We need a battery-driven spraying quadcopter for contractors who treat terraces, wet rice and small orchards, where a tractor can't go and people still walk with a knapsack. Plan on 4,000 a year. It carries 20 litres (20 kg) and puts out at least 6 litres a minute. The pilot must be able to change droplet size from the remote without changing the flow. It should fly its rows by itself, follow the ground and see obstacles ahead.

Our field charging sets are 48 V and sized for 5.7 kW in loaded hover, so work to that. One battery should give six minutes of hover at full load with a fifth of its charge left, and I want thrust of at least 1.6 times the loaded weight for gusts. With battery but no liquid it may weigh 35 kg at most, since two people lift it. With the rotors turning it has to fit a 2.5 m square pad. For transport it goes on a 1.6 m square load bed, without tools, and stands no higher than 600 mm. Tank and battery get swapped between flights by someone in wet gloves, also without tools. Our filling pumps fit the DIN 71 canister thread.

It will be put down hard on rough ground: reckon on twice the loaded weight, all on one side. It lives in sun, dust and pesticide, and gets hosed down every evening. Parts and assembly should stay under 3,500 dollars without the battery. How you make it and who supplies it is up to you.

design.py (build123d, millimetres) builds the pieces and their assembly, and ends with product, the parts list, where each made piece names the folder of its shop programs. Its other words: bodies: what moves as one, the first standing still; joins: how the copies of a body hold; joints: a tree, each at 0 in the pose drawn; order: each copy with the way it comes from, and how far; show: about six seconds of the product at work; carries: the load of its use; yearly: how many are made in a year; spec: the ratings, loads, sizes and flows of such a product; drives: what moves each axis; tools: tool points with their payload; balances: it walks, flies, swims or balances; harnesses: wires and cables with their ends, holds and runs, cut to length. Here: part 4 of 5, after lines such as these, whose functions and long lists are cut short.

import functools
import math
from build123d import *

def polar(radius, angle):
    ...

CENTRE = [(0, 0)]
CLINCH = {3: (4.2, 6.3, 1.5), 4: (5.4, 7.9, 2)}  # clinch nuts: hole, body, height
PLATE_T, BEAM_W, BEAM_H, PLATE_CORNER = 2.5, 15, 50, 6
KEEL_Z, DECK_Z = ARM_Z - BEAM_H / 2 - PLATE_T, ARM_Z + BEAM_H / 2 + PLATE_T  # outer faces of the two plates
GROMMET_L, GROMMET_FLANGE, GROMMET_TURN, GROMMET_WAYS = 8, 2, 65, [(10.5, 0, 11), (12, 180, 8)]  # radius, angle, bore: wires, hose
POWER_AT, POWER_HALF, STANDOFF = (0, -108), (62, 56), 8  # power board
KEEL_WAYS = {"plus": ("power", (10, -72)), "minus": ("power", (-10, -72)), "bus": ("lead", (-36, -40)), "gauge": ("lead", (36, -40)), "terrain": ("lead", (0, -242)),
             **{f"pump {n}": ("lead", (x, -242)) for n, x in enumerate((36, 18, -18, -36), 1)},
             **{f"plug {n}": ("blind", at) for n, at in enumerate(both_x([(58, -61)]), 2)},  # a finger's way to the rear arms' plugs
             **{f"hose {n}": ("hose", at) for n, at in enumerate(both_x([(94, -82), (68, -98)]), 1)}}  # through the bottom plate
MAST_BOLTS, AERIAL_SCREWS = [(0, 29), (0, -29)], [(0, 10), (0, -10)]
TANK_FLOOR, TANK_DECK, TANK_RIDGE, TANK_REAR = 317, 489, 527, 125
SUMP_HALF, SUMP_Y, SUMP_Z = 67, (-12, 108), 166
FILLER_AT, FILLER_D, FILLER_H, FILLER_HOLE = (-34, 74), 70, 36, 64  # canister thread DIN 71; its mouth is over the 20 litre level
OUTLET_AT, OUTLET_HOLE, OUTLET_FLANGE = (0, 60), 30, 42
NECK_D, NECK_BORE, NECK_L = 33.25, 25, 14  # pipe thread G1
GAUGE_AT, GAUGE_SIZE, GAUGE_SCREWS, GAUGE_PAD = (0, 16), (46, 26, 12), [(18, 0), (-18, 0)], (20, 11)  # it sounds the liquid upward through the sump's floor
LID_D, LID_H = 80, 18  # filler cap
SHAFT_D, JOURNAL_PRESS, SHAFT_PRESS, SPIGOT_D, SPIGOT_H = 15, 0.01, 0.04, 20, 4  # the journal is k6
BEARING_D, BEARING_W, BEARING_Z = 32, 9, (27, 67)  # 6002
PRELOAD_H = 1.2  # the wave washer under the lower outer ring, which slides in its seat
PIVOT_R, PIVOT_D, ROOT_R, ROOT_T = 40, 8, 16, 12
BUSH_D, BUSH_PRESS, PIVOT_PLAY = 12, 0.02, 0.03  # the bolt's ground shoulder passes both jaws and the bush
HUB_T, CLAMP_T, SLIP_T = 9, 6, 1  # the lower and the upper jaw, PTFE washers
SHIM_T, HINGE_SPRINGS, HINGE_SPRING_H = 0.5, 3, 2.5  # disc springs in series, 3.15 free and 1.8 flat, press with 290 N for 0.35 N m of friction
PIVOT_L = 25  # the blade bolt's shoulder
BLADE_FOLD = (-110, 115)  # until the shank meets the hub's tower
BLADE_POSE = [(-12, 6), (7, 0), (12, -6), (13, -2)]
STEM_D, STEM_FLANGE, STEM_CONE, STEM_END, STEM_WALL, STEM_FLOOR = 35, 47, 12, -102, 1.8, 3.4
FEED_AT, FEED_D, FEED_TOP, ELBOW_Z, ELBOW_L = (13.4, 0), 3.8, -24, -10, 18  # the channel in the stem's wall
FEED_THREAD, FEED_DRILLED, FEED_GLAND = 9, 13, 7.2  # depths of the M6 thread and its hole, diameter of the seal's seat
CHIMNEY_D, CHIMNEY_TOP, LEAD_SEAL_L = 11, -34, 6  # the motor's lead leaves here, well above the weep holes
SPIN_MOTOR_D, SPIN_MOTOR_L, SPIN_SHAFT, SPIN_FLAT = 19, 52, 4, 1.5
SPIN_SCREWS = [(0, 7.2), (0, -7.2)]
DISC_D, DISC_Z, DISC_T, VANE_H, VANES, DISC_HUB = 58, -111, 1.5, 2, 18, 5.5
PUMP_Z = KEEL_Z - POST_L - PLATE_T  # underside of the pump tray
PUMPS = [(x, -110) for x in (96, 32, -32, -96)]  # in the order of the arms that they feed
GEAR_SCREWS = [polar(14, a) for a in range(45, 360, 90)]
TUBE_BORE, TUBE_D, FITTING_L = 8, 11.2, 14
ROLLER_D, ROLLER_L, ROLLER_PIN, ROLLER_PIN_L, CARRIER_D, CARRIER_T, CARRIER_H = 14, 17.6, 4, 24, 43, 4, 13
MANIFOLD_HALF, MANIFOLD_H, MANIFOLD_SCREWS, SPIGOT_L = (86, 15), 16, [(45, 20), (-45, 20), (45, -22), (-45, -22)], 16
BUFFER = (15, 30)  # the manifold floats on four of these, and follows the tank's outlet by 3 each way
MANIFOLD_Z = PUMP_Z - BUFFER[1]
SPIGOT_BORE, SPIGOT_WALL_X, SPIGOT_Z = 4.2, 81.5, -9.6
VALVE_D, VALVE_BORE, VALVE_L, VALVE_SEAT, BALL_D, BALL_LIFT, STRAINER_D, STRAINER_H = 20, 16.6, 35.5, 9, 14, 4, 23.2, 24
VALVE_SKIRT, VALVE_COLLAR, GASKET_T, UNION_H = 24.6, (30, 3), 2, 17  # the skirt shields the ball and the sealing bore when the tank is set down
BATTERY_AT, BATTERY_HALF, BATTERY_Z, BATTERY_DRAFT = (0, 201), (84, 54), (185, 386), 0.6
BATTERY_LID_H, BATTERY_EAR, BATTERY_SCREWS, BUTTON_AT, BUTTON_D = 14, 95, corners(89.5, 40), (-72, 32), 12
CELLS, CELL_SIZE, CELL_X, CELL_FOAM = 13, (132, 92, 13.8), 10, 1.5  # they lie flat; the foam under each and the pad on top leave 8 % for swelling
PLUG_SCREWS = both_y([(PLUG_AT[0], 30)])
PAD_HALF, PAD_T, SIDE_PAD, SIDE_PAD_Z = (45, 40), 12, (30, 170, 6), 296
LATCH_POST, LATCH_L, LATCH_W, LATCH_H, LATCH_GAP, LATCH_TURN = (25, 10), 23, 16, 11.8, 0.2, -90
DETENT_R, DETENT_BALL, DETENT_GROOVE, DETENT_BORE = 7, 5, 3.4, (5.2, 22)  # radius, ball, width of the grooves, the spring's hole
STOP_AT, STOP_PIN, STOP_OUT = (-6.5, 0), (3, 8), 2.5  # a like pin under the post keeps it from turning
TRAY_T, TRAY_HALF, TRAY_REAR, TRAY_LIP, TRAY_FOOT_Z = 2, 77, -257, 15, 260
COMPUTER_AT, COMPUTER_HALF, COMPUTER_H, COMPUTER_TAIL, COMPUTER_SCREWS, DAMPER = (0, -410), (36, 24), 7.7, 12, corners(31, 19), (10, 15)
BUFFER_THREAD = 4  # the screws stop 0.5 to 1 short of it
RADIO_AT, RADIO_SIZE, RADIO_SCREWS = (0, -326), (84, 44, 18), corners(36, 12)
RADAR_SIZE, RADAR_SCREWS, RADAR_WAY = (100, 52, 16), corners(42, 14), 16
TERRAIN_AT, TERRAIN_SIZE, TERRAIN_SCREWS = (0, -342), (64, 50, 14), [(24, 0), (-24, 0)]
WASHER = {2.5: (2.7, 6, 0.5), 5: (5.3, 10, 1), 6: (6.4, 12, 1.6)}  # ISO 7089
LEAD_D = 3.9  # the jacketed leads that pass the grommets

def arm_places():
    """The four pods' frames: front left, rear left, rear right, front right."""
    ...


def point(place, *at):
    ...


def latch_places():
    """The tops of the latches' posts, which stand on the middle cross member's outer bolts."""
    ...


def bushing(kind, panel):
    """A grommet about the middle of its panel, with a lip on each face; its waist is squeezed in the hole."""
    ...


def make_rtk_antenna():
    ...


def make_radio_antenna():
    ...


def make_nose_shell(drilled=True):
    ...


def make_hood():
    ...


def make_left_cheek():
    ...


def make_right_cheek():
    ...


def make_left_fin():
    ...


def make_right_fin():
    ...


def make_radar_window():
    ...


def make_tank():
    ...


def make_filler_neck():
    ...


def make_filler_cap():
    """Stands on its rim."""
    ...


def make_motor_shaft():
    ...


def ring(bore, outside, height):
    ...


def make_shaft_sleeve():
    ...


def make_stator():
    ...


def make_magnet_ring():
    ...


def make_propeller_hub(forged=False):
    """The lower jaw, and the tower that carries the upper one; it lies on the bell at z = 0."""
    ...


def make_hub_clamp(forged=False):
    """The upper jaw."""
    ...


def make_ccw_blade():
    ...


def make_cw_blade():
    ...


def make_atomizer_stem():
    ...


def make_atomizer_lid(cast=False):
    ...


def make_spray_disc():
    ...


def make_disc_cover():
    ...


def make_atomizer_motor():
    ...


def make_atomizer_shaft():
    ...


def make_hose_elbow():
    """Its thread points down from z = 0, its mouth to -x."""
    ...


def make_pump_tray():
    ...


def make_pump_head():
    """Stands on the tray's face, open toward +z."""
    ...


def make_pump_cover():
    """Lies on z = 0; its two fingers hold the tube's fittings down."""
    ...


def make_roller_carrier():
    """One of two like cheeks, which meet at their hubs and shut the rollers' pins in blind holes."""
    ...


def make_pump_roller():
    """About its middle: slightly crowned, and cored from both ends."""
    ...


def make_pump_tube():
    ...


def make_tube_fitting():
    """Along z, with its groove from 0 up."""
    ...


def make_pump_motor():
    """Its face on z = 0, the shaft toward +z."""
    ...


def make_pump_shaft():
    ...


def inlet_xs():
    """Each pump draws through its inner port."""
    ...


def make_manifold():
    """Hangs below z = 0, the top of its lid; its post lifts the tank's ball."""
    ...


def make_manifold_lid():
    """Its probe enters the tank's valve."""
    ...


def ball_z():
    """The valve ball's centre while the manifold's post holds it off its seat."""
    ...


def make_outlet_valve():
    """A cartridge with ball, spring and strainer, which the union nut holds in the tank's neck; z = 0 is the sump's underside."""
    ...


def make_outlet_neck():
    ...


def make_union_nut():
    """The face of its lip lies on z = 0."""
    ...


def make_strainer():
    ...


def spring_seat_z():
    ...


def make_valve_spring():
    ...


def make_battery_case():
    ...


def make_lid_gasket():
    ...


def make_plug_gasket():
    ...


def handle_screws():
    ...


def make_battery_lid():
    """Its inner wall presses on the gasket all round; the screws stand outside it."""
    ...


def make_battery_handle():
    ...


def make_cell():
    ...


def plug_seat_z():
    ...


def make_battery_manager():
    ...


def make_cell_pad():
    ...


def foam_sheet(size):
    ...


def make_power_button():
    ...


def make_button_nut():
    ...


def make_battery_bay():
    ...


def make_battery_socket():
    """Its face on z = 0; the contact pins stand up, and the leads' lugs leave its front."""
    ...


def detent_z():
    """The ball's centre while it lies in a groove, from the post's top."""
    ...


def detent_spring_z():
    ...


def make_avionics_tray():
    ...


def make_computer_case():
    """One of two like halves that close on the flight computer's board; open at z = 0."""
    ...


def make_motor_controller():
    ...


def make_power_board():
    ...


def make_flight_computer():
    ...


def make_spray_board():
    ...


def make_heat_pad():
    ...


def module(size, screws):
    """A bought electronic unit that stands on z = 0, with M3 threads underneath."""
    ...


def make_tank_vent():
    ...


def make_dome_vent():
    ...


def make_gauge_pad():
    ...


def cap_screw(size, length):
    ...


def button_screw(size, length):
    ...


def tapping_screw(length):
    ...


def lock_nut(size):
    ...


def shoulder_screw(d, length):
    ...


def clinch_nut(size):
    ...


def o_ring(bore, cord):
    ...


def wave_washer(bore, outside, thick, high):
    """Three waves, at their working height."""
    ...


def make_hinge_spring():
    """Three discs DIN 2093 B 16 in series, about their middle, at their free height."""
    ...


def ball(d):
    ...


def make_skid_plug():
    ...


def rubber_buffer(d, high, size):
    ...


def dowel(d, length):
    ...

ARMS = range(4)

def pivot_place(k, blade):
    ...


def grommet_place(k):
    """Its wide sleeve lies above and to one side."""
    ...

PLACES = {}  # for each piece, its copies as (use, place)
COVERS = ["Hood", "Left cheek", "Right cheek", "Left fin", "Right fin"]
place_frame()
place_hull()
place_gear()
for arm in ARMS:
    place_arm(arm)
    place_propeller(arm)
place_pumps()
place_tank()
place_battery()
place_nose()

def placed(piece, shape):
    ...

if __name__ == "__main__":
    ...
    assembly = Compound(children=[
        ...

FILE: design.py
        *placed("Motor shaft", make_motor_shaft()),  # Motor shaft
        *placed("Shaft sleeve", make_shaft_sleeve()),  # Shaft sleeve
        *placed("Propeller hub", make_propeller_hub()),  # Propeller hub
        *placed("Hub clamp", make_hub_clamp()),  # Hub clamp
        *placed("CW blade", make_cw_blade()),  # CW blade
        *placed("CCW blade", make_ccw_blade()),  # CCW blade
        *placed("Atomizer stem", make_atomizer_stem()),  # Atomizer stem
        *placed("Atomizer lid", make_atomizer_lid()),  # Atomizer lid
        *placed("Spray disc", make_spray_disc()),  # Spray disc
        *placed("Disc cover", make_disc_cover()),  # Disc cover
        *placed("Pump tray", make_pump_tray()),  # Pump tray
        *placed("Pump head", make_pump_head()),  # Pump head
        *placed("Pump cover", make_pump_cover()),  # Pump cover
        *placed("Roller carrier", make_roller_carrier()),  # Roller carrier
        *placed("Pump roller", make_pump_roller()),  # Pump roller
        *placed("Manifold", make_manifold()),  # Manifold
        *placed("Manifold lid", make_manifold_lid()),  # Manifold lid
        *placed("Tank", make_tank()),  # Tank
        *placed("Outlet valve", make_outlet_valve()),  # Outlet valve
        *placed("Strainer", make_strainer()),  # Strainer
        *placed("Valve spring", make_valve_spring()),  # Valve spring
        *placed("Battery bay", make_battery_bay()),  # Battery bay
        *placed("Battery case", make_battery_case()),  # Battery case
        *placed("Battery lid", make_battery_lid()),  # Battery lid
        *placed("Lid gasket", make_lid_gasket()),  # Lid gasket
        *placed("Plug gasket", make_plug_gasket()),  # Plug gasket
        *placed("Avionics tray", make_avionics_tray()),  # Avionics tray
        *placed("Computer case", make_computer_case()),  # Computer case
        *placed("Nose shell", make_nose_shell()),  # Nose shell
        *placed("Hood", make_hood()),  # Hood
        *placed("Left cheek", make_left_cheek()),  # Left cheek
        *placed("Right cheek", make_right_cheek()),  # Right cheek
        *placed("Left fin", make_left_fin()),  # Left fin
        *placed("Right fin", make_right_fin()),  # Right fin
        *placed("Radar window", make_radar_window()),  # Radar window
        *placed("Motor controller", make_motor_controller()),  # Motor controller
        *placed("Power board", make_power_board()),  # Power board
        *placed("Flight computer", make_flight_computer()),  # Flight computer
        *placed("Spray board", make_spray_board()),  # Spray board
        *placed("Bearing outer ring", ring(20.6, BEARING_D, BEARING_W)),  # Bearing outer ring
        *placed("Bearing inner ring", ring(SHAFT_D, 20.4, BEARING_W)),  # Bearing inner ring
        *placed("Stator", make_stator()),  # Stator
        *placed("Magnet ring", make_magnet_ring()),  # Magnet ring
        *placed("Wave washer", wave_washer(26.5, 31.5, 0.3, PRELOAD_H)),  # Wave washer
        *placed("Shaft washer", ring(6.4, 18, 1.6)),  # Shaft washer
        *placed("Hinge shim", ring(8.2, 16, SHIM_T)),  # Hinge shim
        *placed("Hinge spring", make_hinge_spring()),  # Hinge spring
        *placed("Slip washer", ring(8.4, 16, SLIP_T)),  # Slip washer
        *placed("Blade bush", ring(PIVOT_D, BUSH_D, ROOT_T)),  # Blade bush
        *placed("Blade bolt", shoulder_screw(PIVOT_D, PIVOT_L)),  # Blade bolt
        *placed("Latch screw", shoulder_screw(6, 12)),  # Latch screw
        *placed("Atomizer motor", make_atomizer_motor()),  # Atomizer motor
        *placed("Atomizer shaft", make_atomizer_shaft()),  # Atomizer shaft
        *placed("Sealing washer", ring(*WASHER[2.5])),  # Sealing washer
        *placed("Sealing washer M5", ring(*WASHER[5])),  # Sealing washer M5
        *placed("Lip seal", ring(SPIN_SHAFT - 0.2, 2 * SPIN_SHAFT + 0.3, 2)),  # Lip seal
        *placed("Feed seal", o_ring(4, 1.5)),  # Feed seal
        *placed("Stem seal", o_ring(34.5, 1.5)),  # Stem seal
        *placed("Lead seal", ring(3.4, CHIMNEY_D + 1, LEAD_SEAL_L)),  # Lead seal
        *placed("Lead grommet", bushing("lead", PLATE_T)),  # Lead grommet
        *placed("Hose grommet", bushing("hose", PLATE_T)),  # Hose grommet
        *placed("Power grommet", bushing("power", PLATE_T)),  # Power grommet
        *placed("Blind grommet", bushing("blind", PLATE_T)),  # Blind grommet
        *placed("Tray grommet", bushing("lead", TRAY_T)),  # Tray grommet
        *placed("Dome vent", make_dome_vent()),  # Dome vent
        *placed("Outlet seal", o_ring(14, 2)),  # Outlet seal
        *placed("Outlet gasket", ring(VALVE_D + 1, VALVE_COLLAR[0], GASKET_T)),  # Outlet gasket
        *placed("Hose elbow", make_hose_elbow()),  # Hose elbow
        *placed("RTK antenna", make_rtk_antenna()),  # RTK antenna
        *placed("Radio antenna", make_radio_antenna()),  # Radio antenna
        *placed("Skid plug", make_skid_plug()),  # Skid plug
        *placed("Pump motor", make_pump_motor()),  # Pump motor
        *placed("Pump shaft", make_pump_shaft()),  # Pump shaft
        *placed("Pump tube", make_pump_tube()),  # Pump tube
        *placed("Tube fitting", make_tube_fitting()),  # Tube fitting
        *placed("Filler neck", make_filler_neck()),  # Filler neck
        *placed("Filler cap", make_filler_cap()),  # Filler cap
        *placed("Outlet neck", make_outlet_neck()),  # Outlet neck
        *placed("Union nut", make_union_nut()),  # Union nut
        *placed("Tank vent", make_tank_vent()),  # Tank vent
        *placed("Gauge pad", make_gauge_pad()),  # Gauge pad
        *placed("Level sensor", module(GAUGE_SIZE, GAUGE_SCREWS)),  # Level sensor
        *placed("Battery socket", make_battery_socket()),  # Battery socket
        *placed("Battery manager", make_battery_manager()),  # Battery manager
        *placed("Cell", make_cell()),  # Cell
        *placed("Cell pad", make_cell_pad()),  # Cell pad
        *placed("Side pad", foam_sheet(SIDE_PAD)),  # Side pad
        *placed("Cell foam", foam_sheet((*CELL_SIZE[:2], CELL_FOAM))),  # Cell foam
        *placed("Battery handle", make_battery_handle()),  # Battery handle
        *placed("Power button", make_power_button()),  # Power button
        *placed("Button nut", make_button_nut()),  # Button nut
        *placed("Heat pad", make_heat_pad()),  # Heat pad
        *placed("Damper", rubber_buffer(*DAMPER, 3)),  # Damper
        *placed("Buffer", rubber_buffer(*BUFFER, 4)),  # Buffer
        *placed("Radio", module(RADIO_SIZE, RADIO_SCREWS)),  # Radio
        *placed("Forward radar", module(RADAR_SIZE, RADAR_SCREWS)),  # Forward radar
        *placed("Terrain radar", module(TERRAIN_SIZE, TERRAIN_SCREWS)),  # Terrain radar
        *placed("Screw M2.5x8", cap_screw(2.5, 8)),  # Screw M2.5x8
        *placed("Screw M3x20", cap_screw(3, 20)),  # Screw M3x20
        *placed("Screw M4x16", cap_screw(4, 16)),  # Screw M4x16
        *placed("Screw M4x40", cap_screw(4, 40)),  # Screw M4x40
        *placed("Screw M5x12", cap_screw(5, 12)),  # Screw M5x12
        *placed("Screw M5x25", cap_screw(5, 25)),  # Screw M5x25
        *placed("Screw M5x40", cap_screw(5, 40)),  # Screw M5x40
        *placed("Screw M5x65", cap_screw(5, 65)),  # Screw M5x65
        *placed("Screw M5x70", cap_screw(5, 70)),  # Screw M5x70
        *placed("Screw M6x16", cap_screw(6, 16)),  # Screw M6x16
        *placed("Button screw M3x5", button_screw(3, 5)),  # Button screw M3x5
        *placed("Button screw M3x8", button_screw(3, 8)),  # Button screw M3x8
        *placed("Button screw M3x10", button_screw(3, 10)),  # Button screw M3x10
        *placed("Button screw M4x6", button_screw(4, 6)),  # Button screw M4x6
        *placed("Button screw M4x8", button_screw(4, 8)),  # Button screw M4x8
        *placed("Button screw M5x12", button_screw(5, 12)),  # Button screw M5x12
        *placed("Button screw M6x12", button_screw(6, 12)),  # Button screw M6x12
        *placed("Tapping screw 2.9x9.5", tapping_screw(9.5)),  # Tapping screw 2.9x9.5
        *placed("Tapping screw 2.9x13", tapping_screw(13)),  # Tapping screw 2.9x13
        *placed("Tapping screw 2.9x22", tapping_screw(22)),  # Tapping screw 2.9x22
        *placed("Lock nut M3", lock_nut(3)),  # Lock nut M3
        *placed("Lock nut M4", lock_nut(4)),  # Lock nut M4
        *placed("Lock nut M5", lock_nut(5)),  # Lock nut M5
        *placed("Lock nut M6", lock_nut(6)),  # Lock nut M6
        *placed("Clinch nut M3", clinch_nut(3)),  # Clinch nut M3
        *placed("Clinch nut M4", clinch_nut(4)),  # Clinch nut M4
        *placed("Standoff", ring(3, CLINCH[3][0], STANDOFF)),  # Standoff
        *placed("Roller pin", dowel(ROLLER_PIN, ROLLER_PIN_L)),  # Roller pin
        *placed("Stop pin", dowel(*STOP_PIN)),  # Stop pin
        *placed("Valve ball", ball(BALL_D)),  # Valve ball
        *placed("Detent ball", ball(DETENT_BALL)),  # Detent ball
        *placed("Washer M5", ring(*WASHER[5])),  # Washer M5
        *placed("Washer M6", ring(*WASHER[6])),  # Washer M6
    ])


def threads(size, places, start, end, male=False):
    pitch = {2.5: 0.45, 3: 0.5, 4: 0.7, 5: 0.8, 6: 1, BUTTON_D: 0.75, NECK_D: 2.309, FILLER_D: 6}[size]
    return [{"male": male, "d": size, "pitch": pitch, "from": [x, y, start], "to": [x, y, end]} for x, y in places]


STAINLESS = {"material": "stainless steel A2", "finish": "stainless steel"}
EPDM = {"material": "rubber EPDM", "finish": "black rubber"}
LIFT_MOTOR = "frameless outrunner motor 80 x 34, 24 slots, 28 poles, 80 rpm/V, 48 V 1650 W, 7 N m, 11 N m for 30 s"
SPIN_MOTOR = "brushless motor 19 x 52, 48 V 90 W, 16000 rpm, 0.045 N m, with built-in driver for 36 to 75 V"
GEAR_MOTOR = "brushless planetary gear motor 36 mm, 14:1, 48 V 42 W, 420 rpm, 0.6 N m, with built-in driver for 36 to 75 V and speed output, IP65, with lead"
PIECES = {
    "Bottom plate": {"folder": "bottom_plate", "material": "aluminium 6061-T6", "finish": "#232325 anodised"},
    "Top plate": {"folder": "top_plate", "material": "aluminium 6061-T6", "finish": "#232325 anodised"},
    "Side beam": {"folder": "side_beam", "material": "aluminium 6061-T6", "finish": "#232325 anodised"},
    "Nut bar": {"folder": "nut_bar", "material": "aluminium 6061-T6", "finish": "aluminium"},
    "Cross member": {"folder": "cross_member", "material": "aluminium 6061-T6", "finish": "#232325 anodised"},
    "Root clamp": {"folder": "root_clamp", "material": "aluminium A380", "finish": "black paint"},
    "Hull wall": {"folder": "hull_wall", "material": "PA6-GF30 V0", "finish": "black plastic"},
    "Hull gasket": {"folder": "hull_gasket", "material": "foam", "finish": "black rubber"},
    "Hatch": {"folder": "hatch", "material": "PA6-GF30 V0", "finish": "black plastic"},
    "Hatch gasket": {"folder": "hatch_gasket", "material": "foam", "finish": "black rubber"},
    "Computer dome": {"folder": "computer_dome", "material": "ASA", "finish": "black plastic"},
    "Dome gasket": {"folder": "dome_gasket", "material": "foam", "finish": "black rubber"},
    "Post": {"folder": "post", "material": "aluminium 6061-T6", "finish": "#232325 anodised"},
    "Latch": {"folder": "latch", "material": "PA6-GF30", "finish": "black plastic"},
    "Latch post": {"folder": "latch_post", "material": "aluminium 6061-T6", "finish": "#232325 anodised"},
    "Detent spring": {"folder": "detent_spring", "material": "stainless steel 304", "finish": "stainless steel"},
    "Tank cradle": {"folder": "tank_cradle", "material": "PP", "finish": "black plastic"},
    "Left skid": {"folder": "left_skid", "material": "aluminium 6061-T6", "finish": "#232325 anodised"},
    "Right skid": {"folder": "right_skid", "material": "aluminium 6061-T6", "finish": "#232325 anodised"},
    "Skid core": {"folder": "skid_core", "material": "aluminium 6061-T6", "finish": "aluminium"},
    "Leg socket": {"folder": "leg_socket", "material": "aluminium 6061-T6", "finish": "#232325 anodised"},
    "Left strut": {"folder": "left_strut", "material": "PA6-GF30", "finish": "black plastic"},
    "Right strut": {"folder": "right_strut", "material": "PA6-GF30", "finish": "black plastic"},
    "Front arm": {"folder": "front_arm", "material": "aluminium 6061-T6", "finish": "#232325 anodised"},
    "Rear arm": {"folder": "rear_arm", "material": "aluminium 6061-T6", "finish": "#232325 anodised"},
    "Arm grommet": {"folder": "arm_grommet", "material": "TPU", "finish": "black rubber"},
    "Mast half": {"folder": "mast_half", "material": "ASA", "finish": "black plastic"},
    "Motor mount": {"folder": "motor_mount", "material": "aluminium A380", "finish": "aluminium"},
    "Mount strap": {"folder": "mount_strap", "material": "aluminium A380", "finish": "aluminium"},
    "Pod top": {"folder": "pod_top", "material": "PC-ABS", "finish": "#c5222b plastic"},
    "Pod bowl": {"folder": "pod_bowl", "material": "PC-ABS", "finish": "#c5222b plastic"},
    "Pod cap": {"folder": "pod_cap", "material": "PC", "finish": "black plastic"},
    "Lamp lens": {"folder": "lamp_lens", "material": "PC", "finish": "clear"},
    "Motor base": {"folder": "motor_base", "material": "aluminium A380", "finish": "aluminium"},
    "Motor bell": {"folder": "motor_bell", "material": "aluminium A380", "finish": "#c5222b paint"},
    "Motor shaft": {"folder": "motor_shaft", "material": "stainless steel 420", "finish": "stainless steel"},
    "Shaft sleeve": {"folder": "shaft_sleeve", "material": "aluminium 6061-T6", "finish": "aluminium"},
    "Propeller hub": {"folder": "propeller_hub", "material": "aluminium 7075-T6", "finish": "#232325 anodised"},
    "Hub clamp": {"folder": "hub_clamp", "material": "aluminium 7075-T6", "finish": "#4a4a4c anodised"},
    "CW blade": {"folder": "cw_blade", "material": "carbon fibre epoxy", "finish": "#3c3c3e plastic"},
    "CCW blade": {"folder": "ccw_blade", "material": "carbon fibre epoxy", "finish": "#3c3c3e plastic"},
    "Atomizer stem": {"folder": "atomizer_stem", "material": "PP-GF30", "finish": "black plastic"},
    "Atomizer lid": {"folder": "atomizer_lid", "material": "PP-GF30", "finish": "black plastic"},
    "Spray disc": {"folder": "spray_disc", "material": "acetal (POM)", "finish": "black plastic"},
    "Disc cover": {"folder": "disc_cover", "material": "acetal (POM)", "finish": "black plastic"},
    "Pump tray": {"folder": "pump_tray", "material": "aluminium 6061-T6", "finish": "#232325 anodised"},
    "Pump head": {"folder": "pump_head", "material": "PA6-GF30", "finish": "black plastic"},
    "Pump cover": {"folder": "pump_cover", "material": "PA6-GF30", "finish": "black plastic"},
    "Roller carrier": {"folder": "roller_carrier", "material": "PA6-GF30", "finish": "black plastic"},
    "Pump roller": {"folder": "pump_roller", "material": "acetal (POM)", "finish": "white plastic"},
    "Manifold": {"folder": "manifold", "material": "PP", "finish": "black plastic"},
    "Manifold lid": {"folder": "manifold_lid", "material": "PP", "finish": "black plastic"},
    "Tank": {"folder": "tank", "material": "HDPE", "finish": "#ecebe4 plastic"},
    "Outlet valve": {"folder": "outlet_valve", "material": "HDPE", "finish": "#ecebe4 plastic"},
    "Strainer": {"folder": "strainer", "material": "HDPE", "finish": "#ecebe4 plastic"},
    "Valve spring": {"folder": "valve_spring", "material": "stainless steel 304", "finish": "stainless steel"},
    "Battery bay": {"folder": "battery_bay", "material": "PA6-GF30 V0", "finish": "black plastic"},
    "Battery case": {"folder": "battery_case", "material": "PC-ABS V0", "finish": "dark grey plastic"},
    "Battery lid": {"folder": "battery_lid", "material": "PC-ABS V0", "finish": "black plastic"},
    "Lid gasket": {"folder": "lid_gasket", "material": "foam", "finish": "black rubber"},
    "Plug gasket": {"folder": "plug_gasket", "material": "rubber EPDM", "finish": "black rubber"},
    "Avionics tray": {"folder": "avionics_tray", "material": "aluminium 5052-H32", "finish": "#232325 anodised"},
    "Computer case": {"folder": "computer_case", "material": "aluminium A380", "finish": "aluminium"},
    "Nose shell": {"folder": "nose_shell", "material": "PC-ABS", "finish": "black plastic"},
    "Hood": {"folder": "hood", "material": "ASA", "finish": "#c5222b plastic"},
    "Left cheek": {"folder": "left_cheek", "material": "ASA", "finish": "#c5222b plastic"},
    "Right cheek": {"folder": "right_cheek", "material": "ASA", "finish": "#c5222b plastic"},
    "Left fin": {"folder": "left_fin", "material": "ASA", "finish": "#c5222b plastic"},
    "Right fin": {"folder": "right_fin", "material": "ASA", "finish": "#c5222b plastic"},
    "Radar window": {"folder": "radar_window", "material": "ASA", "finish": "#252528 plastic"},
    "Motor controller": {"folder": "motor_controller", "material": "FR4", "finish": "green plastic"},
    "Power board": {"folder": "power_board", "material": "FR4", "finish": "green plastic"},
    "Flight computer": {"folder": "flight_computer", "material": "FR4", "finish": "green plastic"},
    "Spray board": {"folder": "spray_board", "material": "FR4", "finish": "green plastic"},
    "Bearing outer ring": {"bought": "BEARING 6002"},
    "Bearing inner ring": {"bought": "BEARING 6002"},
    "Stator": {"bought": LIFT_MOTOR, "material": "electrical steel and copper", "finish": "copper", "grams": 610},
    "Magnet ring": {"bought": LIFT_MOTOR, "material": "steel and NdFeB", "finish": "nickel", "grams": 290},
    "Wave washer": {"bought": "bearing preload wave washer 26.5 x 31.5 x 0.3, free height 3, 90 N", "material": "spring steel", "finish": "bright steel", "grams": 0.55, "flexible": True},
    "Shaft washer": {"bought": "large washer M6, 6.4 x 18 x 1.6, ISO 7093", **STAINLESS, "grams": 2.8},
    "Hinge shim": {"bought": "shim washer 8.2 x 16 x 0.5", **STAINLESS, "grams": 0.6},
    "Hinge spring": {"bought": "disc spring 16 x 8.2 x 0.6, DIN 2093 B, ready stack of three in series", "material": "stainless spring steel", "finish": "stainless steel", "grams": 2.1, "flexible": True},
    "Slip washer": {"bought": "ptfe washer M8, 8.4 x 16 x 1", "material": "ptfe", "finish": "white plastic", "grams": 0.3},
    "Blade bush": {"bought": "sintered bronze bush 8 x 12 x 12, ISO 2795", "material": "bronze", "finish": "bronze", "grams": 5.3},
    "Blade bolt": {"bought": "shoulder screw 8 x 25, M6 x 9, 12.9, zinc flake ISO 10683", "material": "alloy steel 12.9", "finish": "zinc flake steel", "grams": 17, "threads": threads(6, CENTRE, -1.6, -9, True)},
    "Latch screw": {"bought": "shoulder screw 6 x 12, M5, ISO 7379, 12.9, zinc flake ISO 10683", "material": "alloy steel 12.9", "finish": "zinc flake steel", "grams": 6, "threads": threads(5, CENTRE, -2.4, -9.5, True)},
    "Atomizer motor": {"bought": SPIN_MOTOR, "material": "steel", "finish": "aluminium", "grams": 74, "threads": threads(2.5, SPIN_SCREWS, 0, 6)},
    "Atomizer shaft": {"bought": SPIN_MOTOR, **STAINLESS, "grams": 4.4, "threads": threads(3, CENTRE, DISC_Z, DISC_Z - 5, True)},
    "Sealing washer": {"bought": "NYLON M2.5"},
    "Sealing washer M5": {"bought": "NYLON M5"},
    "Lip seal": {"bought": "shaft seal 4 x 8 x 2, FKM", "material": "rubber FKM", "finish": "black rubber", "grams": 0.2},
    "Feed seal": {"bought": "ORING 4x1.5", "material": "rubber FKM"},
    "Stem seal": {"bought": "ORING 34.5x1.5", "material": "rubber FKM"},
    "Lead seal": {"bought": "slit cable seal 12 x 6 for a bore of 11 and a lead of 3.5", "material": "silicone", "finish": "black rubber", "grams": 0.6},
    "Lead grommet": {"bought": "slit rubber sealing grommet for a 12 mm hole, 12 x 4, 2.5 mm panel", **EPDM, "grams": 0.9},
    "Hose grommet": {"bought": "rubber sealing grommet for a 12 mm hole, 12 x 8, 2.5 mm panel", **EPDM, "grams": 0.7},
    "Power grommet": {"bought": "slit rubber sealing grommet for a 16 mm hole, 16 x 11.5, 2.5 mm panel", **EPDM, "grams": 1},
    "Blind grommet": {"bought": "rubber blanking plug for a 36 mm hole, 2.5 mm panel", **EPDM, "grams": 7},
    "Tray grommet": {"bought": "slit rubber sealing grommet for a 12 mm hole, 12 x 4, 2 mm panel", **EPDM, "grams": 0.9},
    "Dome vent": {"bought": "self-adhesive vent dia. 20 for a 12 mm hole, ePTFE membrane on a polyester backing, IP67, 4 litres a minute at 70 mbar", "material": "polyester", "finish": "white plastic", "grams": 0.1},
    "Outlet seal": {"bought": "ORING 14x2", "material": "rubber FKM"},
    "Outlet gasket": {"bought": "flat gasket for G1, 21 x 30 x 2", "material": "rubber FKM", "finish": "black rubber", "grams": 1.3},
    "Hose elbow": {"bought": "push-in elbow M6 with sealing ring, for tube 8 mm, acetal", "material": "acetal", "finish": "grey plastic", "grams": 6, "threads": threads(6, CENTRE, 0, -7, True)},
    "RTK antenna": {"bought": "helical multi-band GNSS antenna with an RG178 lead and a crimp-on SMA plug", "material": "plastic", "finish": "black plastic", "grams": 40, "threads": threads(3, AERIAL_SCREWS, 0, 7)},
    "Radio antenna": {"bought": "stub antenna 2.4 GHz with an RG178 lead and a crimp-on SMA plug", "material": "plastic", "finish": "black plastic", "grams": 22, "threads": threads(3, AERIAL_SCREWS, 0, 7)},
    "Skid plug": {"bought": "rubber end plug for tube dia. 25 x 2", "material": "rubber EPDM", "finish": "black rubber", "grams": 3.7},
    "Pump motor": {"bought": GEAR_MOTOR, "material": "steel", "finish": "black paint", "grams": 240, "threads": threads(3, GEAR_SCREWS, 0, -7)},
    "Pump shaft": {"bought": GEAR_MOTOR, **STAINLESS, "grams": 20},
    "Pump tube": {"bought": "peristaltic pump tube 8 x 11.2", "material": "TPE", "finish": "#e0d2a4 rubber", "grams": 6, "tube": TUBE_D},
    "Tube fitting": {"bought": "grooved pump tube fitting, barb 8 to push-in 8", "material": "PP", "finish": "grey plastic", "grams": 2},
    "Filler neck": {"bought": "spin-weld tank neck DIN 71", "material": "HDPE", "finish": "#ecebe4 plastic", "grams": 37, "threads": threads(FILLER_D, CENTRE, FILLER_H, FILLER_H - LID_H, True)},

    "Filler cap": {"bought": "canister screw cap DIN 71 with seal", "material": "HDPE", "finish": "#ecebe4 plastic", "grams": 22, "threads": threads(FILLER_D, CENTRE, 0, LID_H - 2.5)},
    "Outlet neck": {"bought": "spin-weld tank neck G1", "material": "HDPE", "finish": "#ecebe4 plastic", "grams": 7, "threads": threads(NECK_D, CENTRE, -NECK_L, -2.5, True)},
    "Union nut": {"bought": "knurled union nut G1", "material": "PP", "finish": "black plastic", "grams": 7, "threads": threads(NECK_D, CENTRE, UNION_H - 3, 0)},
    "Tank vent": {"bought": "push-in tank breather valve for an 8 mm hole", "material": "PP", "finish": "#ecebe4 plastic", "grams": 3},
    "Gauge pad": {"bought": "self-adhesive ultrasonic coupling pad 20 x 11", "material": "silicone", "finish": "grey rubber", "grams": 3.6},
    "Level sensor": {"bought": "non-contact ultrasonic level sensor for tank floors, 20 to 500 mm, CAN, 24 V 0.5 W, IP67, with lead", "material": "plastic", "finish": "dark grey plastic", "grams": 25,
                     "threads": threads(3, GAUGE_SCREWS, 0, 7.5)},
    "Battery socket": {"bought": "polarised self-aligning battery socket 60 V 200 A, 350 A for 30 s, with two M6 terminal screws and three signal contacts on a lead", "material": "PA6 and plated copper", "finish": "black plastic", "grams": 95},
    "Battery manager": {"bought": "battery management module 13S 200 A, 350 A for 30 s, on a slotted tab board with series links and balancing; protection, precharge switch, fuse, thermistor, CAN gauge and plug",
                        "material": "FR4", "finish": "green plastic", "grams": 340, "threads": threads(3, PLUG_SCREWS, plug_seat_z(), plug_seat_z() + 5.1)},
    "Cell": {"bought": "lithium polymer pouch cell 3.7 V 18 Ah 20C", "material": "lithium polymer", "finish": "aluminium", "grams": 400},
    "Cell pad": {"bought": "self-adhesive foam pad 90 x 80 x 12", "material": "foam", "finish": "black rubber", "grams": 6},
    "Side pad": {"bought": "self-adhesive foam strip 30 x 170 x 6", "material": "foam", "finish": "black rubber", "grams": 3},
    "Cell foam": {"bought": "cell compression foam 132 x 92 x 1.5, adhesive on both faces", "material": "foam", "finish": "black rubber", "grams": 3},
    "Battery handle": {"bought": "bow handle dia. 12, 128 between its M5 holes, 60 high", "material": "aluminium", "finish": "#232325 anodised", "grams": 67, "threads": threads(5, handle_screws(), 0, 12)},
    "Power button": {"bought": "sealed panel push button M12 x 0.75, 60 V 0.1 A, with a red and green ring that shows the charge", "material": "plastic", "finish": "grey plastic", "grams": 5, "threads": threads(BUTTON_D, CENTRE, 0, -12, True)},
    "Button nut": {"bought": "panel nut M12 x 0.75", "material": "brass", "finish": "nickel", "grams": 1.2, "threads": threads(BUTTON_D, CENTRE, 0, 2.5)},
    "Heat pad": {"bought": "self-adhesive thermal pad 23 x 33 x 1, 6 W/mK", "material": "silicone", "finish": "grey rubber", "grams": 2.2},
    "Damper": {"bought": "rubber buffer 10 x 15, M3 inside at both ends, 40 Shore A", "material": "rubber NR and steel", "finish": "black rubber", "grams": 3, "threads": threads(3, CENTRE, 0, BUFFER_THREAD) + threads(3, CENTRE, DAMPER[1], DAMPER[1] - BUFFER_THREAD)},
    "Buffer": {"bought": "rubber buffer 15 x 30, M4 inside at both ends, 45 Shore A", "material": "rubber EPDM and stainless steel", "finish": "black rubber", "grams": 10, "threads": threads(4, CENTRE, 0, BUFFER_THREAD) + threads(4, CENTRE, BUFFER[1], BUFFER[1] - BUFFER_THREAD)},
    "Radio": {"bought": "data link radio with dual RTK receiver, 24 V 6 W, IP67, with sealed SMA sockets and lead", "material": "aluminium", "finish": "black paint", "grams": 95, "threads": threads(3, RADIO_SCREWS, 0, 7.5)},
    "Forward radar": {"bought": "obstacle radar 24 GHz, CAN, 24 V 4 W, IP67, with lead", "material": "plastic", "finish": "grey plastic", "grams": 110, "threads": threads(3, RADAR_SCREWS, 0, 7.5)},
    "Terrain radar": {"bought": "terrain radar 24 GHz, CAN, 24 V 2 W, IP67, with lead", "material": "plastic", "finish": "black plastic", "grams": 70, "threads": threads(3, TERRAIN_SCREWS, 0, 7.5)},
    "Screw M2.5x8": {"bought": "ISO4762 M2.5x8", **STAINLESS},
    "Screw M3x20": {"bought": "ISO4762 M3x20", **STAINLESS},
    "Screw M4x16": {"bought": "ISO4762 M4x16", **STAINLESS},
    "Screw M4x40": {"bought": "ISO4762 M4x40", **STAINLESS},
    "Screw M5x12": {"bought": "ISO4762 M5x12", **STAINLESS},
    "Screw M5x25": {"bought": "ISO4762 M5x25", **STAINLESS},
    "Screw M5x40": {"bought": "ISO4762 M5x40", **STAINLESS},
    "Screw M5x65": {"bought": "ISO4762 M5x65", **STAINLESS},
    "Screw M5x70": {"bought": "ISO4762 M5x70", **STAINLESS},
    "Screw M6x16": {"bought": "ISO4762 M6x16", **STAINLESS},
    "Button screw M3x5": {"bought": "ISO7380 M3x5", **STAINLESS},
    "Button screw M3x8": {"bought": "ISO7380 M3x8", **STAINLESS, "finish": "blackened steel"},
    "Button screw M3x10": {"bought": "ISO7380 M3x10", **STAINLESS},
    "Button screw M4x6": {"bought": "ISO7380 M4x6", **STAINLESS},
    "Button screw M4x8": {"bought": "ISO7380 M4x8", **STAINLESS},
    "Button screw M5x12": {"bought": "ISO7380 M5x12", **STAINLESS},
    "Button screw M6x12": {"bought": "ISO7380 M6x12", **STAINLESS},
    "Tapping screw 2.9x9.5": {"bought": "TAPPING 2.9x9.5", **STAINLESS},
    "Tapping screw 2.9x13": {"bought": "TAPPING 2.9x13", **STAINLESS},
    "Tapping screw 2.9x22": {"bought": "TAPPING 2.9x22", **STAINLESS},
    "Lock nut M3": {"bought": "ISO10511 M3", **STAINLESS},
    "Lock nut M4": {"bought": "ISO10511 M4", **STAINLESS},
    "Lock nut M5": {"bought": "ISO7040 M5", **STAINLESS},
    "Lock nut M6": {"bought": "ISO7040 M6", **STAINLESS},
    "Clinch nut M3": {"bought": "CLINCH M3", **STAINLESS},
    "Clinch nut M4": {"bought": "CLINCH M4", **STAINLESS},
    "Standoff": {"bought": "STANDOFF M3x8", **STAINLESS},
    "Roller pin": {"bought": "ISO2338 4x24", **STAINLESS},
    "Stop pin": {"bought": "ISO2338 3x8", **STAINLESS},
    "Valve ball": {"bought": "ground FKM valve ball dia. 14, 75 Shore A", "material": "rubber FKM", "finish": "black rubber", "grams": 2.7},
    "Detent ball": {"bought": "BALL 5", **STAINLESS},
    "Washer M5": {"bought": "ISO7089 M5", **STAINLESS},
    "Washer M6": {"bought": "ISO7089 M6", **STAINLESS},
}


ABOVE, BELOW, AHEAD, ASTERN = [0, 0, 1], [0, 0, -1], [0, -1, 0], [0, 1, 0]


def copies(piece, use=None):
    return [f"{piece}-{n}" for n, (its, _) in enumerate(PLACES[piece], 1) if use is None or its == use]


def one(piece, use=None):
    return copies(piece, use)[0]


def way(place, *local):
    return [round(a - b, 4) for a, b in zip((place * Pos(*local)).position, place.position)]


def step(names, side=None, travel=40):
    return {"put": names, "from": side, "travel": travel} if side else {"put": names}


def fit(piece, use=None, side=None, travel=40):
    return step(copies(piece, use), side, travel)


def group(name, steps, side, travel):
    return [{"group": name, "steps": steps}, step([f"@{name}"], side, travel)]


def blade_name(k):
    return "CCW blade" if k % 2 else "CW blade"


def arm_name(k):
    return one("Rear arm" if k in (1, 2) else "Front arm", k)


def motor_steps(k):
    lower, upper = zip(copies("Bearing outer ring", k), copies("Bearing inner ring", k))
    bell = [fit("Motor bell", k), fit("Magnet ring", k, BELOW, 60), fit("Motor shaft", k, ABOVE, 80)]
    return [fit("Motor base", k), step(list(upper), BELOW, 60), fit("Stator", k, ABOVE, 50), *group(f"bell {k + 1}", bell, ABOVE, 70),
            fit("Shaft sleeve", k, BELOW, 60), step(list(lower), BELOW), fit("Shaft washer", k, BELOW), fit("Button screw M6x12", k, BELOW)]


def atomizer_steps(k):
    disc = [fit("Spray disc", k), fit("Disc cover", k, ABOVE)]
    return [fit("Atomizer stem", k), fit("Lip seal", k, ABOVE, 70), step([one("Atomizer motor", k), one("Atomizer shaft", k)], ABOVE, 80), fit("Sealing washer", k, BELOW), fit("Screw M2.5x8", k, BELOW),
            fit("Pod bowl", k, ABOVE), fit("Feed seal", k, ABOVE, 60), fit("Stem seal", k, ABOVE, 60), fit("Atomizer lid", k, ABOVE, 60), fit("Tapping screw 2.9x13", ("stem", k), ABOVE, 60),
            fit("Lead seal", k, ABOVE), fit("Hose elbow", k, ABOVE), *group(f"disc {k + 1}", disc, BELOW, 30), fit("Lock nut M3", k, BELOW)]


def arm_steps(k):
    outward = way(arm_places()[k], 1, 0, 0)
    cap = [fit("Pod cap", k), fit("Lamp lens", k, [-v for v in outward], 70)]
    steps = [step([arm_name(k)]), fit("Motor mount", k, ABOVE), fit("Mount strap", k, BELOW), fit("Screw M4x16", k, BELOW), fit("Pod top", k, ABOVE), fit("Button screw M3x8", ("deck", k), ABOVE),
             fit("Wave washer", k, ABOVE), *group(f"motor {k + 1}", motor_steps(k), ABOVE, 30), fit("Screw M5x12", ("motor", k), BELOW, 60), fit("Heat pad", k, BELOW, 50), fit("Motor controller", k, BELOW, 50),
             fit("Button screw M3x8", ("controller", k), BELOW, 50), *group(f"cap {k + 1}", cap, outward, 60), *group(f"atomizer {k + 1}", atomizer_steps(k), BELOW, 50),
             fit("Tapping screw 2.9x13", ("pod", k), BELOW, 130)]
    if k in (1, 2):
        for antenna, side, inside in (("RTK antenna", ABOVE, BELOW), ("Radio antenna", BELOW, ABOVE)):
            use = (antenna, k)
            steps += group(f"{antenna} mast {k}", [fit("Mast half", use), fit(antenna, use, side), fit("Button screw M3x8", use, inside, 60)], side, 40)
        steps += [fit("Screw M4x16", ("mast", k), ABOVE), fit("Lock nut M4", ("mast", k), BELOW)]
    lower, upper = copies("Root clamp", k)
    return [*steps, step([lower], BELOW), step([upper], ABOVE), fit("Screw M5x25", k, ABOVE), fit("Lock nut M5", ("pinch", k), BELOW), fit("Arm grommet", k, [-v for v in outward])]


def propeller_steps(k):
    blades = [s for blade, bush in zip(copies(blade_name(k), k), copies("Blade bush", k)) for s in group(f"bushed {blade}", [step([blade]), step([bush], ABOVE)], ABOVE, 40)]
    return [fit("Propeller hub", k), fit("Blade bolt", k, BELOW), fit("Slip washer", ("lower", k), ABOVE), *blades, fit("Slip washer", ("upper", k), ABOVE), fit("Hinge shim", k, ABOVE), fit("Hinge spring", k, ABOVE),
            fit("Hub clamp", k, ABOVE), fit("Washer M6", ("pivot", k), ABOVE), fit("Lock nut M6", k, ABOVE)]


def pump_steps():
    steps = [fit("Pump tray"), fit("Level sensor", side=BELOW), fit("Button screw M3x8", "gauge", ABOVE), fit("Gauge pad", side=ABOVE)]
    for k in ARMS:
        first, second = copies("Roller carrier", k)
        steps += [step([one("Pump motor", k), one("Pump shaft", k)], ABOVE), fit("Pump head", k, BELOW), fit("Button screw M3x10", k, BELOW), step([first], BELOW), fit("Roller pin", k, BELOW),
                  fit("Pump roller", k, BELOW), *group(f"pump tube {k + 1}", [fit("Pump tube", k), fit("Tube fitting", k, ASTERN)], BELOW, 40), step([second], BELOW),
                  fit("Pump cover", k, BELOW), fit("Tapping screw 2.9x9.5", ("pump", k), BELOW)]
    manifold = [fit("Manifold"), fit("Manifold lid", side=ABOVE), fit("Outlet seal", side=ABOVE), fit("Buffer", side=ABOVE), fit("Button screw M4x6", "manifold", BELOW)]
    return [*steps, *group("manifold", manifold, BELOW, 40), fit("Button screw M4x6", "pumps", ABOVE)]


def keel_grommet(use):
    return one(f"{KEEL_WAYS[use][0].title()} grommet", use)


def bolts_in(use):
    return [fit("Screw M5x65", use, ABOVE, 70), fit("Lock nut M5", use, BELOW, 12)]


def frame_steps():
    lower, upper = copies("Hull gasket")
    in_wall = copies("Lead grommet", "radar") + copies("Lead grommet", "flight")
    deck = [fit("Top plate"), fit("Clinch nut M4", "deck", BELOW), fit("Standoff", side=ABOVE), fit("Power board", side=BELOW), fit("Button screw M3x8", "power", BELOW),
            fit("Spray board", side=BELOW), fit("Button screw M3x8", "spray", BELOW), step([upper], BELOW)]
    return [fit("Bottom plate"), fit("Clinch nut M3", "hatch", ABOVE), fit("Hatch gasket", side=BELOW), step([keel_grommet(use) for use, (kind, _) in KEEL_WAYS.items() if kind != "blind"], BELOW), fit("Post", "pumps", BELOW), fit("Screw M5x12", "post", ABOVE),
            fit("Terrain radar", side=BELOW), fit("Button screw M3x8", "terrain", ABOVE), step([lower], ABOVE), fit("Hull wall", side=ABOVE), fit("Tapping screw 2.9x9.5", "hull", BELOW), step(in_wall, AHEAD),
            fit("Side beam", side=ABOVE), fit("Nut bar", side=ASTERN, travel=120), fit("Cross member", side=ABOVE, travel=60), *group("deck", deck, ABOVE, 40), *bolts_in("frame"),
            *(fit("Leg socket", side, [side, 0, 0], 60) for side in (1, -1)), *bolts_in("leg")]


def gear_steps(side, hand):
    out, back = [side, 0, 0], [-side, 0, 0]
    return [fit(f"{hand} skid", side, AHEAD, 60), fit("Skid core", side, ASTERN, 70), fit("Skid plug", side, ASTERN), fit(f"{hand} strut", side, out, 30),
            fit("Washer M6", side, out, 60), fit("Screw M6x16", side, out, 60), fit("Washer M5", side, out), fit("Screw M5x40", side, out, 50), fit("Lock nut M5", side, back, 15)]


def nose_steps():
    under, over = copies("Computer case")
    tray = [fit("Avionics tray"), fit("Clinch nut M3", "nose", ASTERN), fit("Clinch nut M3", "dome", BELOW), fit("Tray grommet", side=ABOVE), fit("Dome vent", side=BELOW),
            fit("Forward radar", side=AHEAD), fit("Button screw M3x8", "radar", ASTERN), fit("Radio", side=ABOVE),
            fit("Button screw M3x8", "radio", BELOW), fit("Damper", side=ABOVE), fit("Button screw M3x5", "computer", BELOW), step([under], ABOVE), fit("Flight computer", side=ABOVE),
            step([over], ABOVE), fit("Screw M3x20", side=ABOVE)]
    nose = [fit("Nose shell"), fit("Radar window", side=AHEAD), fit("Tapping screw 2.9x9.5", "window", ASTERN)]
    for cover in COVERS:
        seat = PLACES[cover][0][1]
        nose += [fit(cover, side=way(seat, 0, 0, 1)), fit("Tapping screw 2.9x9.5", cover, way(seat, 0, 0, -1), 20)]
    return [*group("avionics", tray, ABOVE, 60), fit("Button screw M4x8", "tray", ABOVE), *bolts_in("tray"),
            fit("Dome gasket", side=ABOVE), fit("Computer dome", side=ABOVE, travel=60), fit("Button screw M3x8", "dome", ABOVE), fit("Tank cradle", side=ABOVE, travel=130), fit("Button screw M4x8", "cradle", ABOVE),
            *group("nose", nose, AHEAD, 260), fit("Button screw M3x8", "nose", AHEAD)]


def load_steps():
    valve = [fit("Outlet valve"), fit("Outlet gasket", side=ABOVE), fit("Valve ball", side=ABOVE), fit("Valve spring", side=ABOVE), fit("Strainer", side=ABOVE)]
    tank = [fit("Tank"), fit("Outlet neck", side=BELOW), *group("valve", valve, BELOW, 50), fit("Union nut", side=BELOW), fit("Tank vent", side=ABOVE), fit("Filler neck", side=ABOVE), fit("Filler cap", side=ABOVE)]
    first, *layers = [copy for pair in zip(copies("Cell foam"), copies("Cell")) for copy in pair]
    pads = [step([pad], way(place, *ABOVE)) for pad, (_, place) in zip(copies("Side pad"), PLACES["Side pad"])]
    stack = [step([first]), *(step([layer], ABOVE) for layer in layers), *pads[:3], *group("manager", [fit("Battery manager"), *pads[3:]], [-1, 0, 0], 30)]
    lid = [fit("Battery lid"), fit("Battery handle", side=ABOVE), fit("Sealing washer M5", side=BELOW), fit("Button screw M5x12", side=BELOW), fit("Cell pad", side=BELOW),
           fit("Power button", side=ABOVE), fit("Button nut", side=BELOW)]
    battery = [fit("Battery case"), fit("Plug gasket", side=ABOVE, travel=210), *group("cells", stack, ABOVE, 210), fit("Button screw M3x8", "battery", BELOW), fit("Lid gasket", side=ABOVE),
               *group("battery lid", lid, ABOVE, 40), fit("Tapping screw 2.9x22", side=ABOVE)]
    return [*group("tank", tank, ABOVE, 300), *group("battery", battery, ABOVE, 360), fit("Detent spring", side=ABOVE), fit("Detent ball", side=ABOVE), fit("Latch", "battery latch", ABOVE),
            {"put": copies("Latch", "tank latch"), "path": [[0, 0, 3], [0, 16, 0], [0, 0, 120]]}, fit("Latch screw", side=ABOVE)]


def order():
    steps = frame_steps()
    for k in ARMS:
        steps += group(f"arm {k + 1}", arm_steps(k), way(arm_places()[k], 1, 0, 0), 120)
    steps += [*bolts_in("arm"), *gear_steps(1, "Left"), *gear_steps(-1, "Right"),
              fit("Battery bay", side=ABOVE, travel=240), fit("Washer M5", "bay", ABOVE), fit("Screw M5x70", "bay", ABOVE, 75), fit("Lock nut M5", "bay", BELOW, 15),
              fit("Battery socket", side=BELOW), fit("Tapping screw 2.9x9.5", "bay", BELOW), *group("pumps", pump_steps(), BELOW, 90), fit("Screw M5x12", "pumps", BELOW), *nose_steps(),
              {"put": copies("Hatch"), "path": [[0, 0, -14], [0, -45, 0], [0, 0, -30], [0, -200, 0]]}, {"put": copies("Button screw M3x8", "hatch"), "path": [[0, 0, -25], [0, -420, 0]]},
              fit("Blind grommet", side=BELOW, travel=15)]
    for latch in latch_places():
        upper, lower = copies("Stop pin", latch)
        steps += group(f"{latch} post", [fit("Latch post", latch), step([upper], ABOVE), step([lower], BELOW)], ABOVE, 40)
    steps += [fit("Screw M5x65", "latch", BELOW, 70), *load_steps()]
    for k in ARMS:
        steps += [*group(f"propeller {k + 1}", propeller_steps(k), ABOVE, 40), fit("Screw M4x40", k, ABOVE, 50)]
    return steps


def bodies():
    rotor = ("Motor bell", "Magnet ring", "Motor shaft", "Bearing inner ring", "Shaft sleeve", "Shaft washer", "Button screw M6x12", "Propeller hub", "Hub clamp",
             "Screw M4x40", "Hinge shim", "Hinge spring", "Blade bolt", "Lock nut M6")
    found = {"airframe": copies("Bottom plate")}
    for k in ARMS:
        found[f"rotor {k + 1}"] = [c for piece in rotor for c in copies(piece, k)] + copies("Slip washer", ("lower", k)) + copies("Slip washer", ("upper", k)) + copies("Washer M6", ("pivot", k))
        found |= {f"blade {k + 1}{letter}": pieces for letter, *pieces in zip("ab", copies(blade_name(k), k), copies("Blade bush", k))}
        found[f"disc {k + 1}"] = [one(piece, k) for piece in ("Atomizer shaft", "Spray disc", "Disc cover", "Lock nut M3")]
        found[f"pump rotor {k + 1}"] = [c for piece in ("Pump shaft", "Roller carrier", "Roller pin", "Pump roller") for c in copies(piece, k)]  # the rollers also spin on their pins
    for latch in latch_places():
        found |= {latch: copies("Latch", latch), f"{latch} ball": copies("Detent ball", latch)}
    return found | {use: [c for piece in PLACES for c in copies(piece, use)] for use in ("tank", "ball", "battery")}


def joins():
    found = []

    def join(kind, host, guests):
        found.extend([guest, host, kind] for guest in guests)

    for k in ARMS:
        join("clamp", arm_name(k), [*copies("Root clamp", k), one("Motor mount", k), one("Mount strap", k)])
        join("clamp", arm_name(k), copies("Mast half", ("RTK antenna", k)) + copies("Mast half", ("Radio antenna", k)))
        join("press", arm_name(k), copies("Arm grommet", k))
        join("press", one("Motor base", k), copies("Bearing outer ring", k)[1:])
        join("press", one("Motor shaft", k), copies("Bearing inner ring", k))
        join("glue", one("Motor base", k), copies("Stator", k))
        join("glue", one("Motor bell", k), copies("Magnet ring", k))
        join("press", one("Motor bell", k), copies("Motor shaft", k))
        join("glue", one("Motor mount", k), copies("Heat pad", k))
        join("press", one("Atomizer lid", k), copies("Lead seal", k))
        join("press", one("Atomizer stem", k), copies("Lip seal", k) + copies("Stem seal", k))
        join("weld", one("Pod cap", k), copies("Lamp lens", k))
        join("weld", one("Spray disc", k), copies("Disc cover", k))
        for blade, bush in zip(copies(blade_name(k), k), copies("Blade bush", k)):
            join("press", blade, [bush])
        for carrier in copies("Roller carrier", k):
            join("press", carrier, copies("Roller pin", k))
        join("press", one("Pump tube", k), copies("Tube fitting", k))
    join("press", "Top plate-1", copies("Clinch nut M4", "deck") + copies("Standoff"))
    join("press", "Bottom plate-1", copies("Clinch nut M3", "hatch") + [keel_grommet(use) for use in KEEL_WAYS])
    join("press", "Hull wall-1", copies("Lead grommet", "radar") + copies("Lead grommet", "flight"))
    for host, gasket in zip(("Bottom plate-1", "Top plate-1", "Bottom plate-1", "Avionics tray-1"), [*copies("Hull gasket"), "Hatch gasket-1", "Dome gasket-1"]):  # the foam is self-adhesive
        join("glue", host, [gasket])
    join("glue", "Level sensor-1", ["Gauge pad-1"])
    join("glue", "Avionics tray-1", ["Dome vent-1"])
    join("press", "Avionics tray-1", copies("Clinch nut M3", "nose") + copies("Clinch nut M3", "dome") + copies("Tray grommet"))
    for side, hand in ((1, "Left"), (-1, "Right")):
        join("press", f"{hand} skid-1", copies("Skid plug", side))
        join("glue", one("Side beam", side), copies("Nut bar", side))
    for latch in latch_places():
        join("press", one("Latch post", latch), copies("Stop pin", latch))
    join("weld", "Manifold-1", ["Manifold lid-1"])
    join("press", "Manifold lid-1", ["Outlet seal-1"])
    join("weld", "Outlet valve-1", ["Strainer-1"])
    join("weld", "Tank-1", ["Filler neck-1", "Outlet neck-1"])
    for kind in ("press", "snap"):
        join(kind, "Tank-1", ["Tank vent-1"])
    join("solder", "Battery manager-1", copies("Cell"))
    join("glue", "Battery lid-1", ["Cell pad-1"])
    join("glue", copies("Cell")[CELLS // 2], copies("Side pad")[:3])
    join("glue", "Battery manager-1", copies("Side pad")[3:])
    for i, cell in enumerate(copies("Cell")):
        join("glue", cell, copies("Cell foam")[i:i + 2])
    return found


def hinge(name, on, moves, at, **more):
    return {"name": name, "type": "hinge", "on": on, "moves": moves, "at": at, "axis": ABOVE, **more}


def joints():
    found = []
    for k, pod in enumerate(arm_places()):
        n = k + 1
        found += [hinge(f"rotor {n}", "airframe", f"rotor {n}", point(pod, 0, 0, BEARING_Z[1])), hinge(f"atomizer {n}", "airframe", f"disc {n}", point(pod, 0, 0, STEM_END)),
                  hinge(f"pump {n}", "airframe", f"pump rotor {n}", [*PUMPS[k], PUMP_Z])]
        for i, letter in enumerate("ab"):
            found.append(hinge(f"fold {n}{letter}", f"rotor {n}", f"blade {n}{letter}", point(pivot_place(k, i), 0, 0, 0), range=sorted((a if k % 2 else -a) - BLADE_POSE[k][i] for a in BLADE_FOLD),
                               holds_by=[copies("Slip washer", ("upper", k))[i], copies(blade_name(k), k)[i]]))
    for latch, top in latch_places().items():
        found += [hinge(latch, "airframe", latch, point(top, 0, 0, 0), range=[LATCH_TURN, 0], holds_by=[one("Detent ball", latch), one("Latch", latch)]),
                  {"name": f"{latch} detent", "type": "slide", "on": "airframe", "moves": f"{latch} ball", "at": point(top, DETENT_R, 0, detent_z()), "axis": ABOVE,
                   "range": [round(LATCH_GAP - detent_z() - DETENT_BALL / 2, 1), 0]}]
    lift = {"type": "slide", "on": "airframe", "axis": ABOVE, "comes_out": True, "holds_by": "hand"}
    return [*found,
            {"name": "tank lift", "moves": "tank", "at": [*OUTLET_AT, TANK_FLOOR], "range": [0, 280], "after": {"tank latch": LATCH_TURN}, **lift},
            {"name": "battery lift", "moves": "battery", "at": [*BATTERY_AT, DECK_Z], "range": [0, 240], "after": {"battery latch": LATCH_TURN}, **lift},
            {"name": "outlet valve", "type": "slide", "on": "tank", "moves": "ball", "at": [*OUTLET_AT, ball_z()], "axis": ABOVE, "range": [-BALL_LIFT, 0]}]


def contacts():
    """The stops, followers and springs of the outlet valve and the latches."""
    stops = [{"joint": "outlet valve", "at": -BALL_LIFT, "between": ["Valve ball-1", "Outlet valve-1"]}]
    followers = [{"joint": "outlet valve", "between": ["Valve ball-1", "Manifold-1"], "toward": -1}]
    springs = [{"copy": "Valve spring-1", "from": ["ball", [*OUTLET_AT, spring_seat_z()]], "to": ["tank", [*OUTLET_AT, SUMP_Z + STRAINER_H - 1.5]]}]
    for latch, top in latch_places().items():
        low, high = (point(top, DETENT_R, 0, z) for z in detent_spring_z())
        stops += [{"joint": latch, "at": at, "between": [one("Latch", latch), one("Stop pin", latch)]} for at in (LATCH_TURN, 0)]
        followers.append({"joint": f"{latch} detent", "between": [one("Detent ball", latch), one("Latch", latch)], "toward": 1})
        springs.append({"copy": one("Detent spring", latch), "from": ["airframe", low], "to": [f"{latch} ball", high]})
    return {"stops": stops, "followers": followers, "springs": springs}


def drives():
    kinds = (("rotor", "Stator", "Magnet ring", 7, 11, 2850), ("atomizer", "Atomizer motor", "Atomizer shaft", 0.045, 0.07, 16000), ("pump", "Pump motor", "Pump shaft", 0.6, 1.2, 420))
    return [{"joint": f"{joint} {k + 1}", "by": [one(fixed, k), one(moving, k)], "rated": rated, "peak": peak, "speed": 6 * rpm, "brake": False}
            for joint, fixed, moving, rated, peak, rpm in kinds for k in ARMS]


def flows():
    """From the sump to a pump's spigot, and from an atomizer's feed to its disc."""
    pod, spigot = arm_places()[0], point(Pos(*OUTLET_AT, MANIFOLD_Z), inlet_xs()[0], 1 - MANIFOLD_HALF[1] - SPIGOT_L, SPIGOT_Z)
    return [{"of": "water", "bar": 0.04, "in": [*OUTLET_AT, SUMP_Z + 2 * STRAINER_H], "out": spigot, "open": {"outlet valve": 0}, "shut": {"outlet valve": -BALL_LIFT}},
            {"of": "water", "bar": 0.5, "in": point(pod, *FEED_AT, FEED_TOP - FEED_THREAD), "out": point(pod, *FEED_AT, STEM_END + 1), "bore": 3}]


def straightened():
    return {f"fold {k + 1}{letter}": -angle for k in ARMS for letter, angle in zip("ab", BLADE_POSE[k])}


def running(rotor, disc, pump):
    """Neighbouring rotors turn against each other."""
    return {f"{joint} {k + 1}": angle for k in ARMS for joint, angle in (("rotor", rotor if k % 2 else -rotor), ("atomizer", disc), ("pump", math.copysign(pump, PUMPS[k][0])))}


def socket_of(piece, ref, use=None, **more):
    return {"board": one(piece, use), "ref": f"J{ref}", **more}


def end_on(copy, by, frame, at, out, **more):
    return {"on": copy, "by": by, "at": point(frame, *at), "out": way(frame, *out), **more}


def taped(copy, at, along=AHEAD):
    return {"by": "tape", "on": copy, "at": at, "along": along}


def in_grommet(k, sleeve):
    radius, angle, _ = GROMMET_WAYS[sleeve]
    return {"by": one("Arm grommet", k), "at": point(grommet_place(k), *polar(radius, angle), GROMMET_L / 2 - 1), "along": way(grommet_place(k), *ABOVE), "after": one("Arm grommet", k)}


def sealed(grommet, **more):
    """The hold of a grommet on the lead or hose that passes it."""
    piece, number = grommet.rsplit("-", 1)
    place = PLACES[piece][int(number) - 1][1]
    return {"by": grommet, "at": point(place, 0, 0, 0), "along": way(place, *ABOVE), **more}


def jacketed(rows):
    """A round cable, on which a grommet seals, from pin to like pin; each row is net, colour, amps."""
    return [{"kind": f"{len(rows)}x0.14 cable", "d": LEAD_D, "from": "a", "to": "b", "cores": [[net, str(pin), str(pin), colour, amps] for pin, (net, colour, amps) in enumerate(rows, 1)]}]


def cores(size, rows, a="a", b="b"):
    """Wires from pin to like pin; each row is net, colour, amps."""
    return [[net, f"{a}.{pin}", f"{b}.{pin}", f"{size} {colour}", amps] for pin, (net, colour, amps) in enumerate(rows, 1)]


def supply(amps, plus="+24V"):
    return [(plus, "red", amps), ("GND", "black", amps)]


PHASE_AMPS, ARM_AMPS, ATOMIZER_AMPS, PUMP_AMPS, BATTERY_AMPS = 48, 42, 1.9, 0.9, 172  # with every drive at its rated torque
CAN_PAIR = [("CANH", "yellow", 0.05), ("CANL", "green", 0.05)]
SPEED_PAIR = [("SPEED", "white", 0.01), ("TACHO", "blue", 0.01)]


def lead(name, after, a, b, via, cover=None, **more):
    """A harness of one run."""
    run = ["a", *via, "b"]
    return {"name": name, "after": after, "ends": {"a": a, "b": b}, "runs": [{"via": run, "cover": cover} if cover else run], **more}


def hose():
    return [{"kind": "black PU hose 8x6", "d": 8, "from": "a", "to": "b"}]
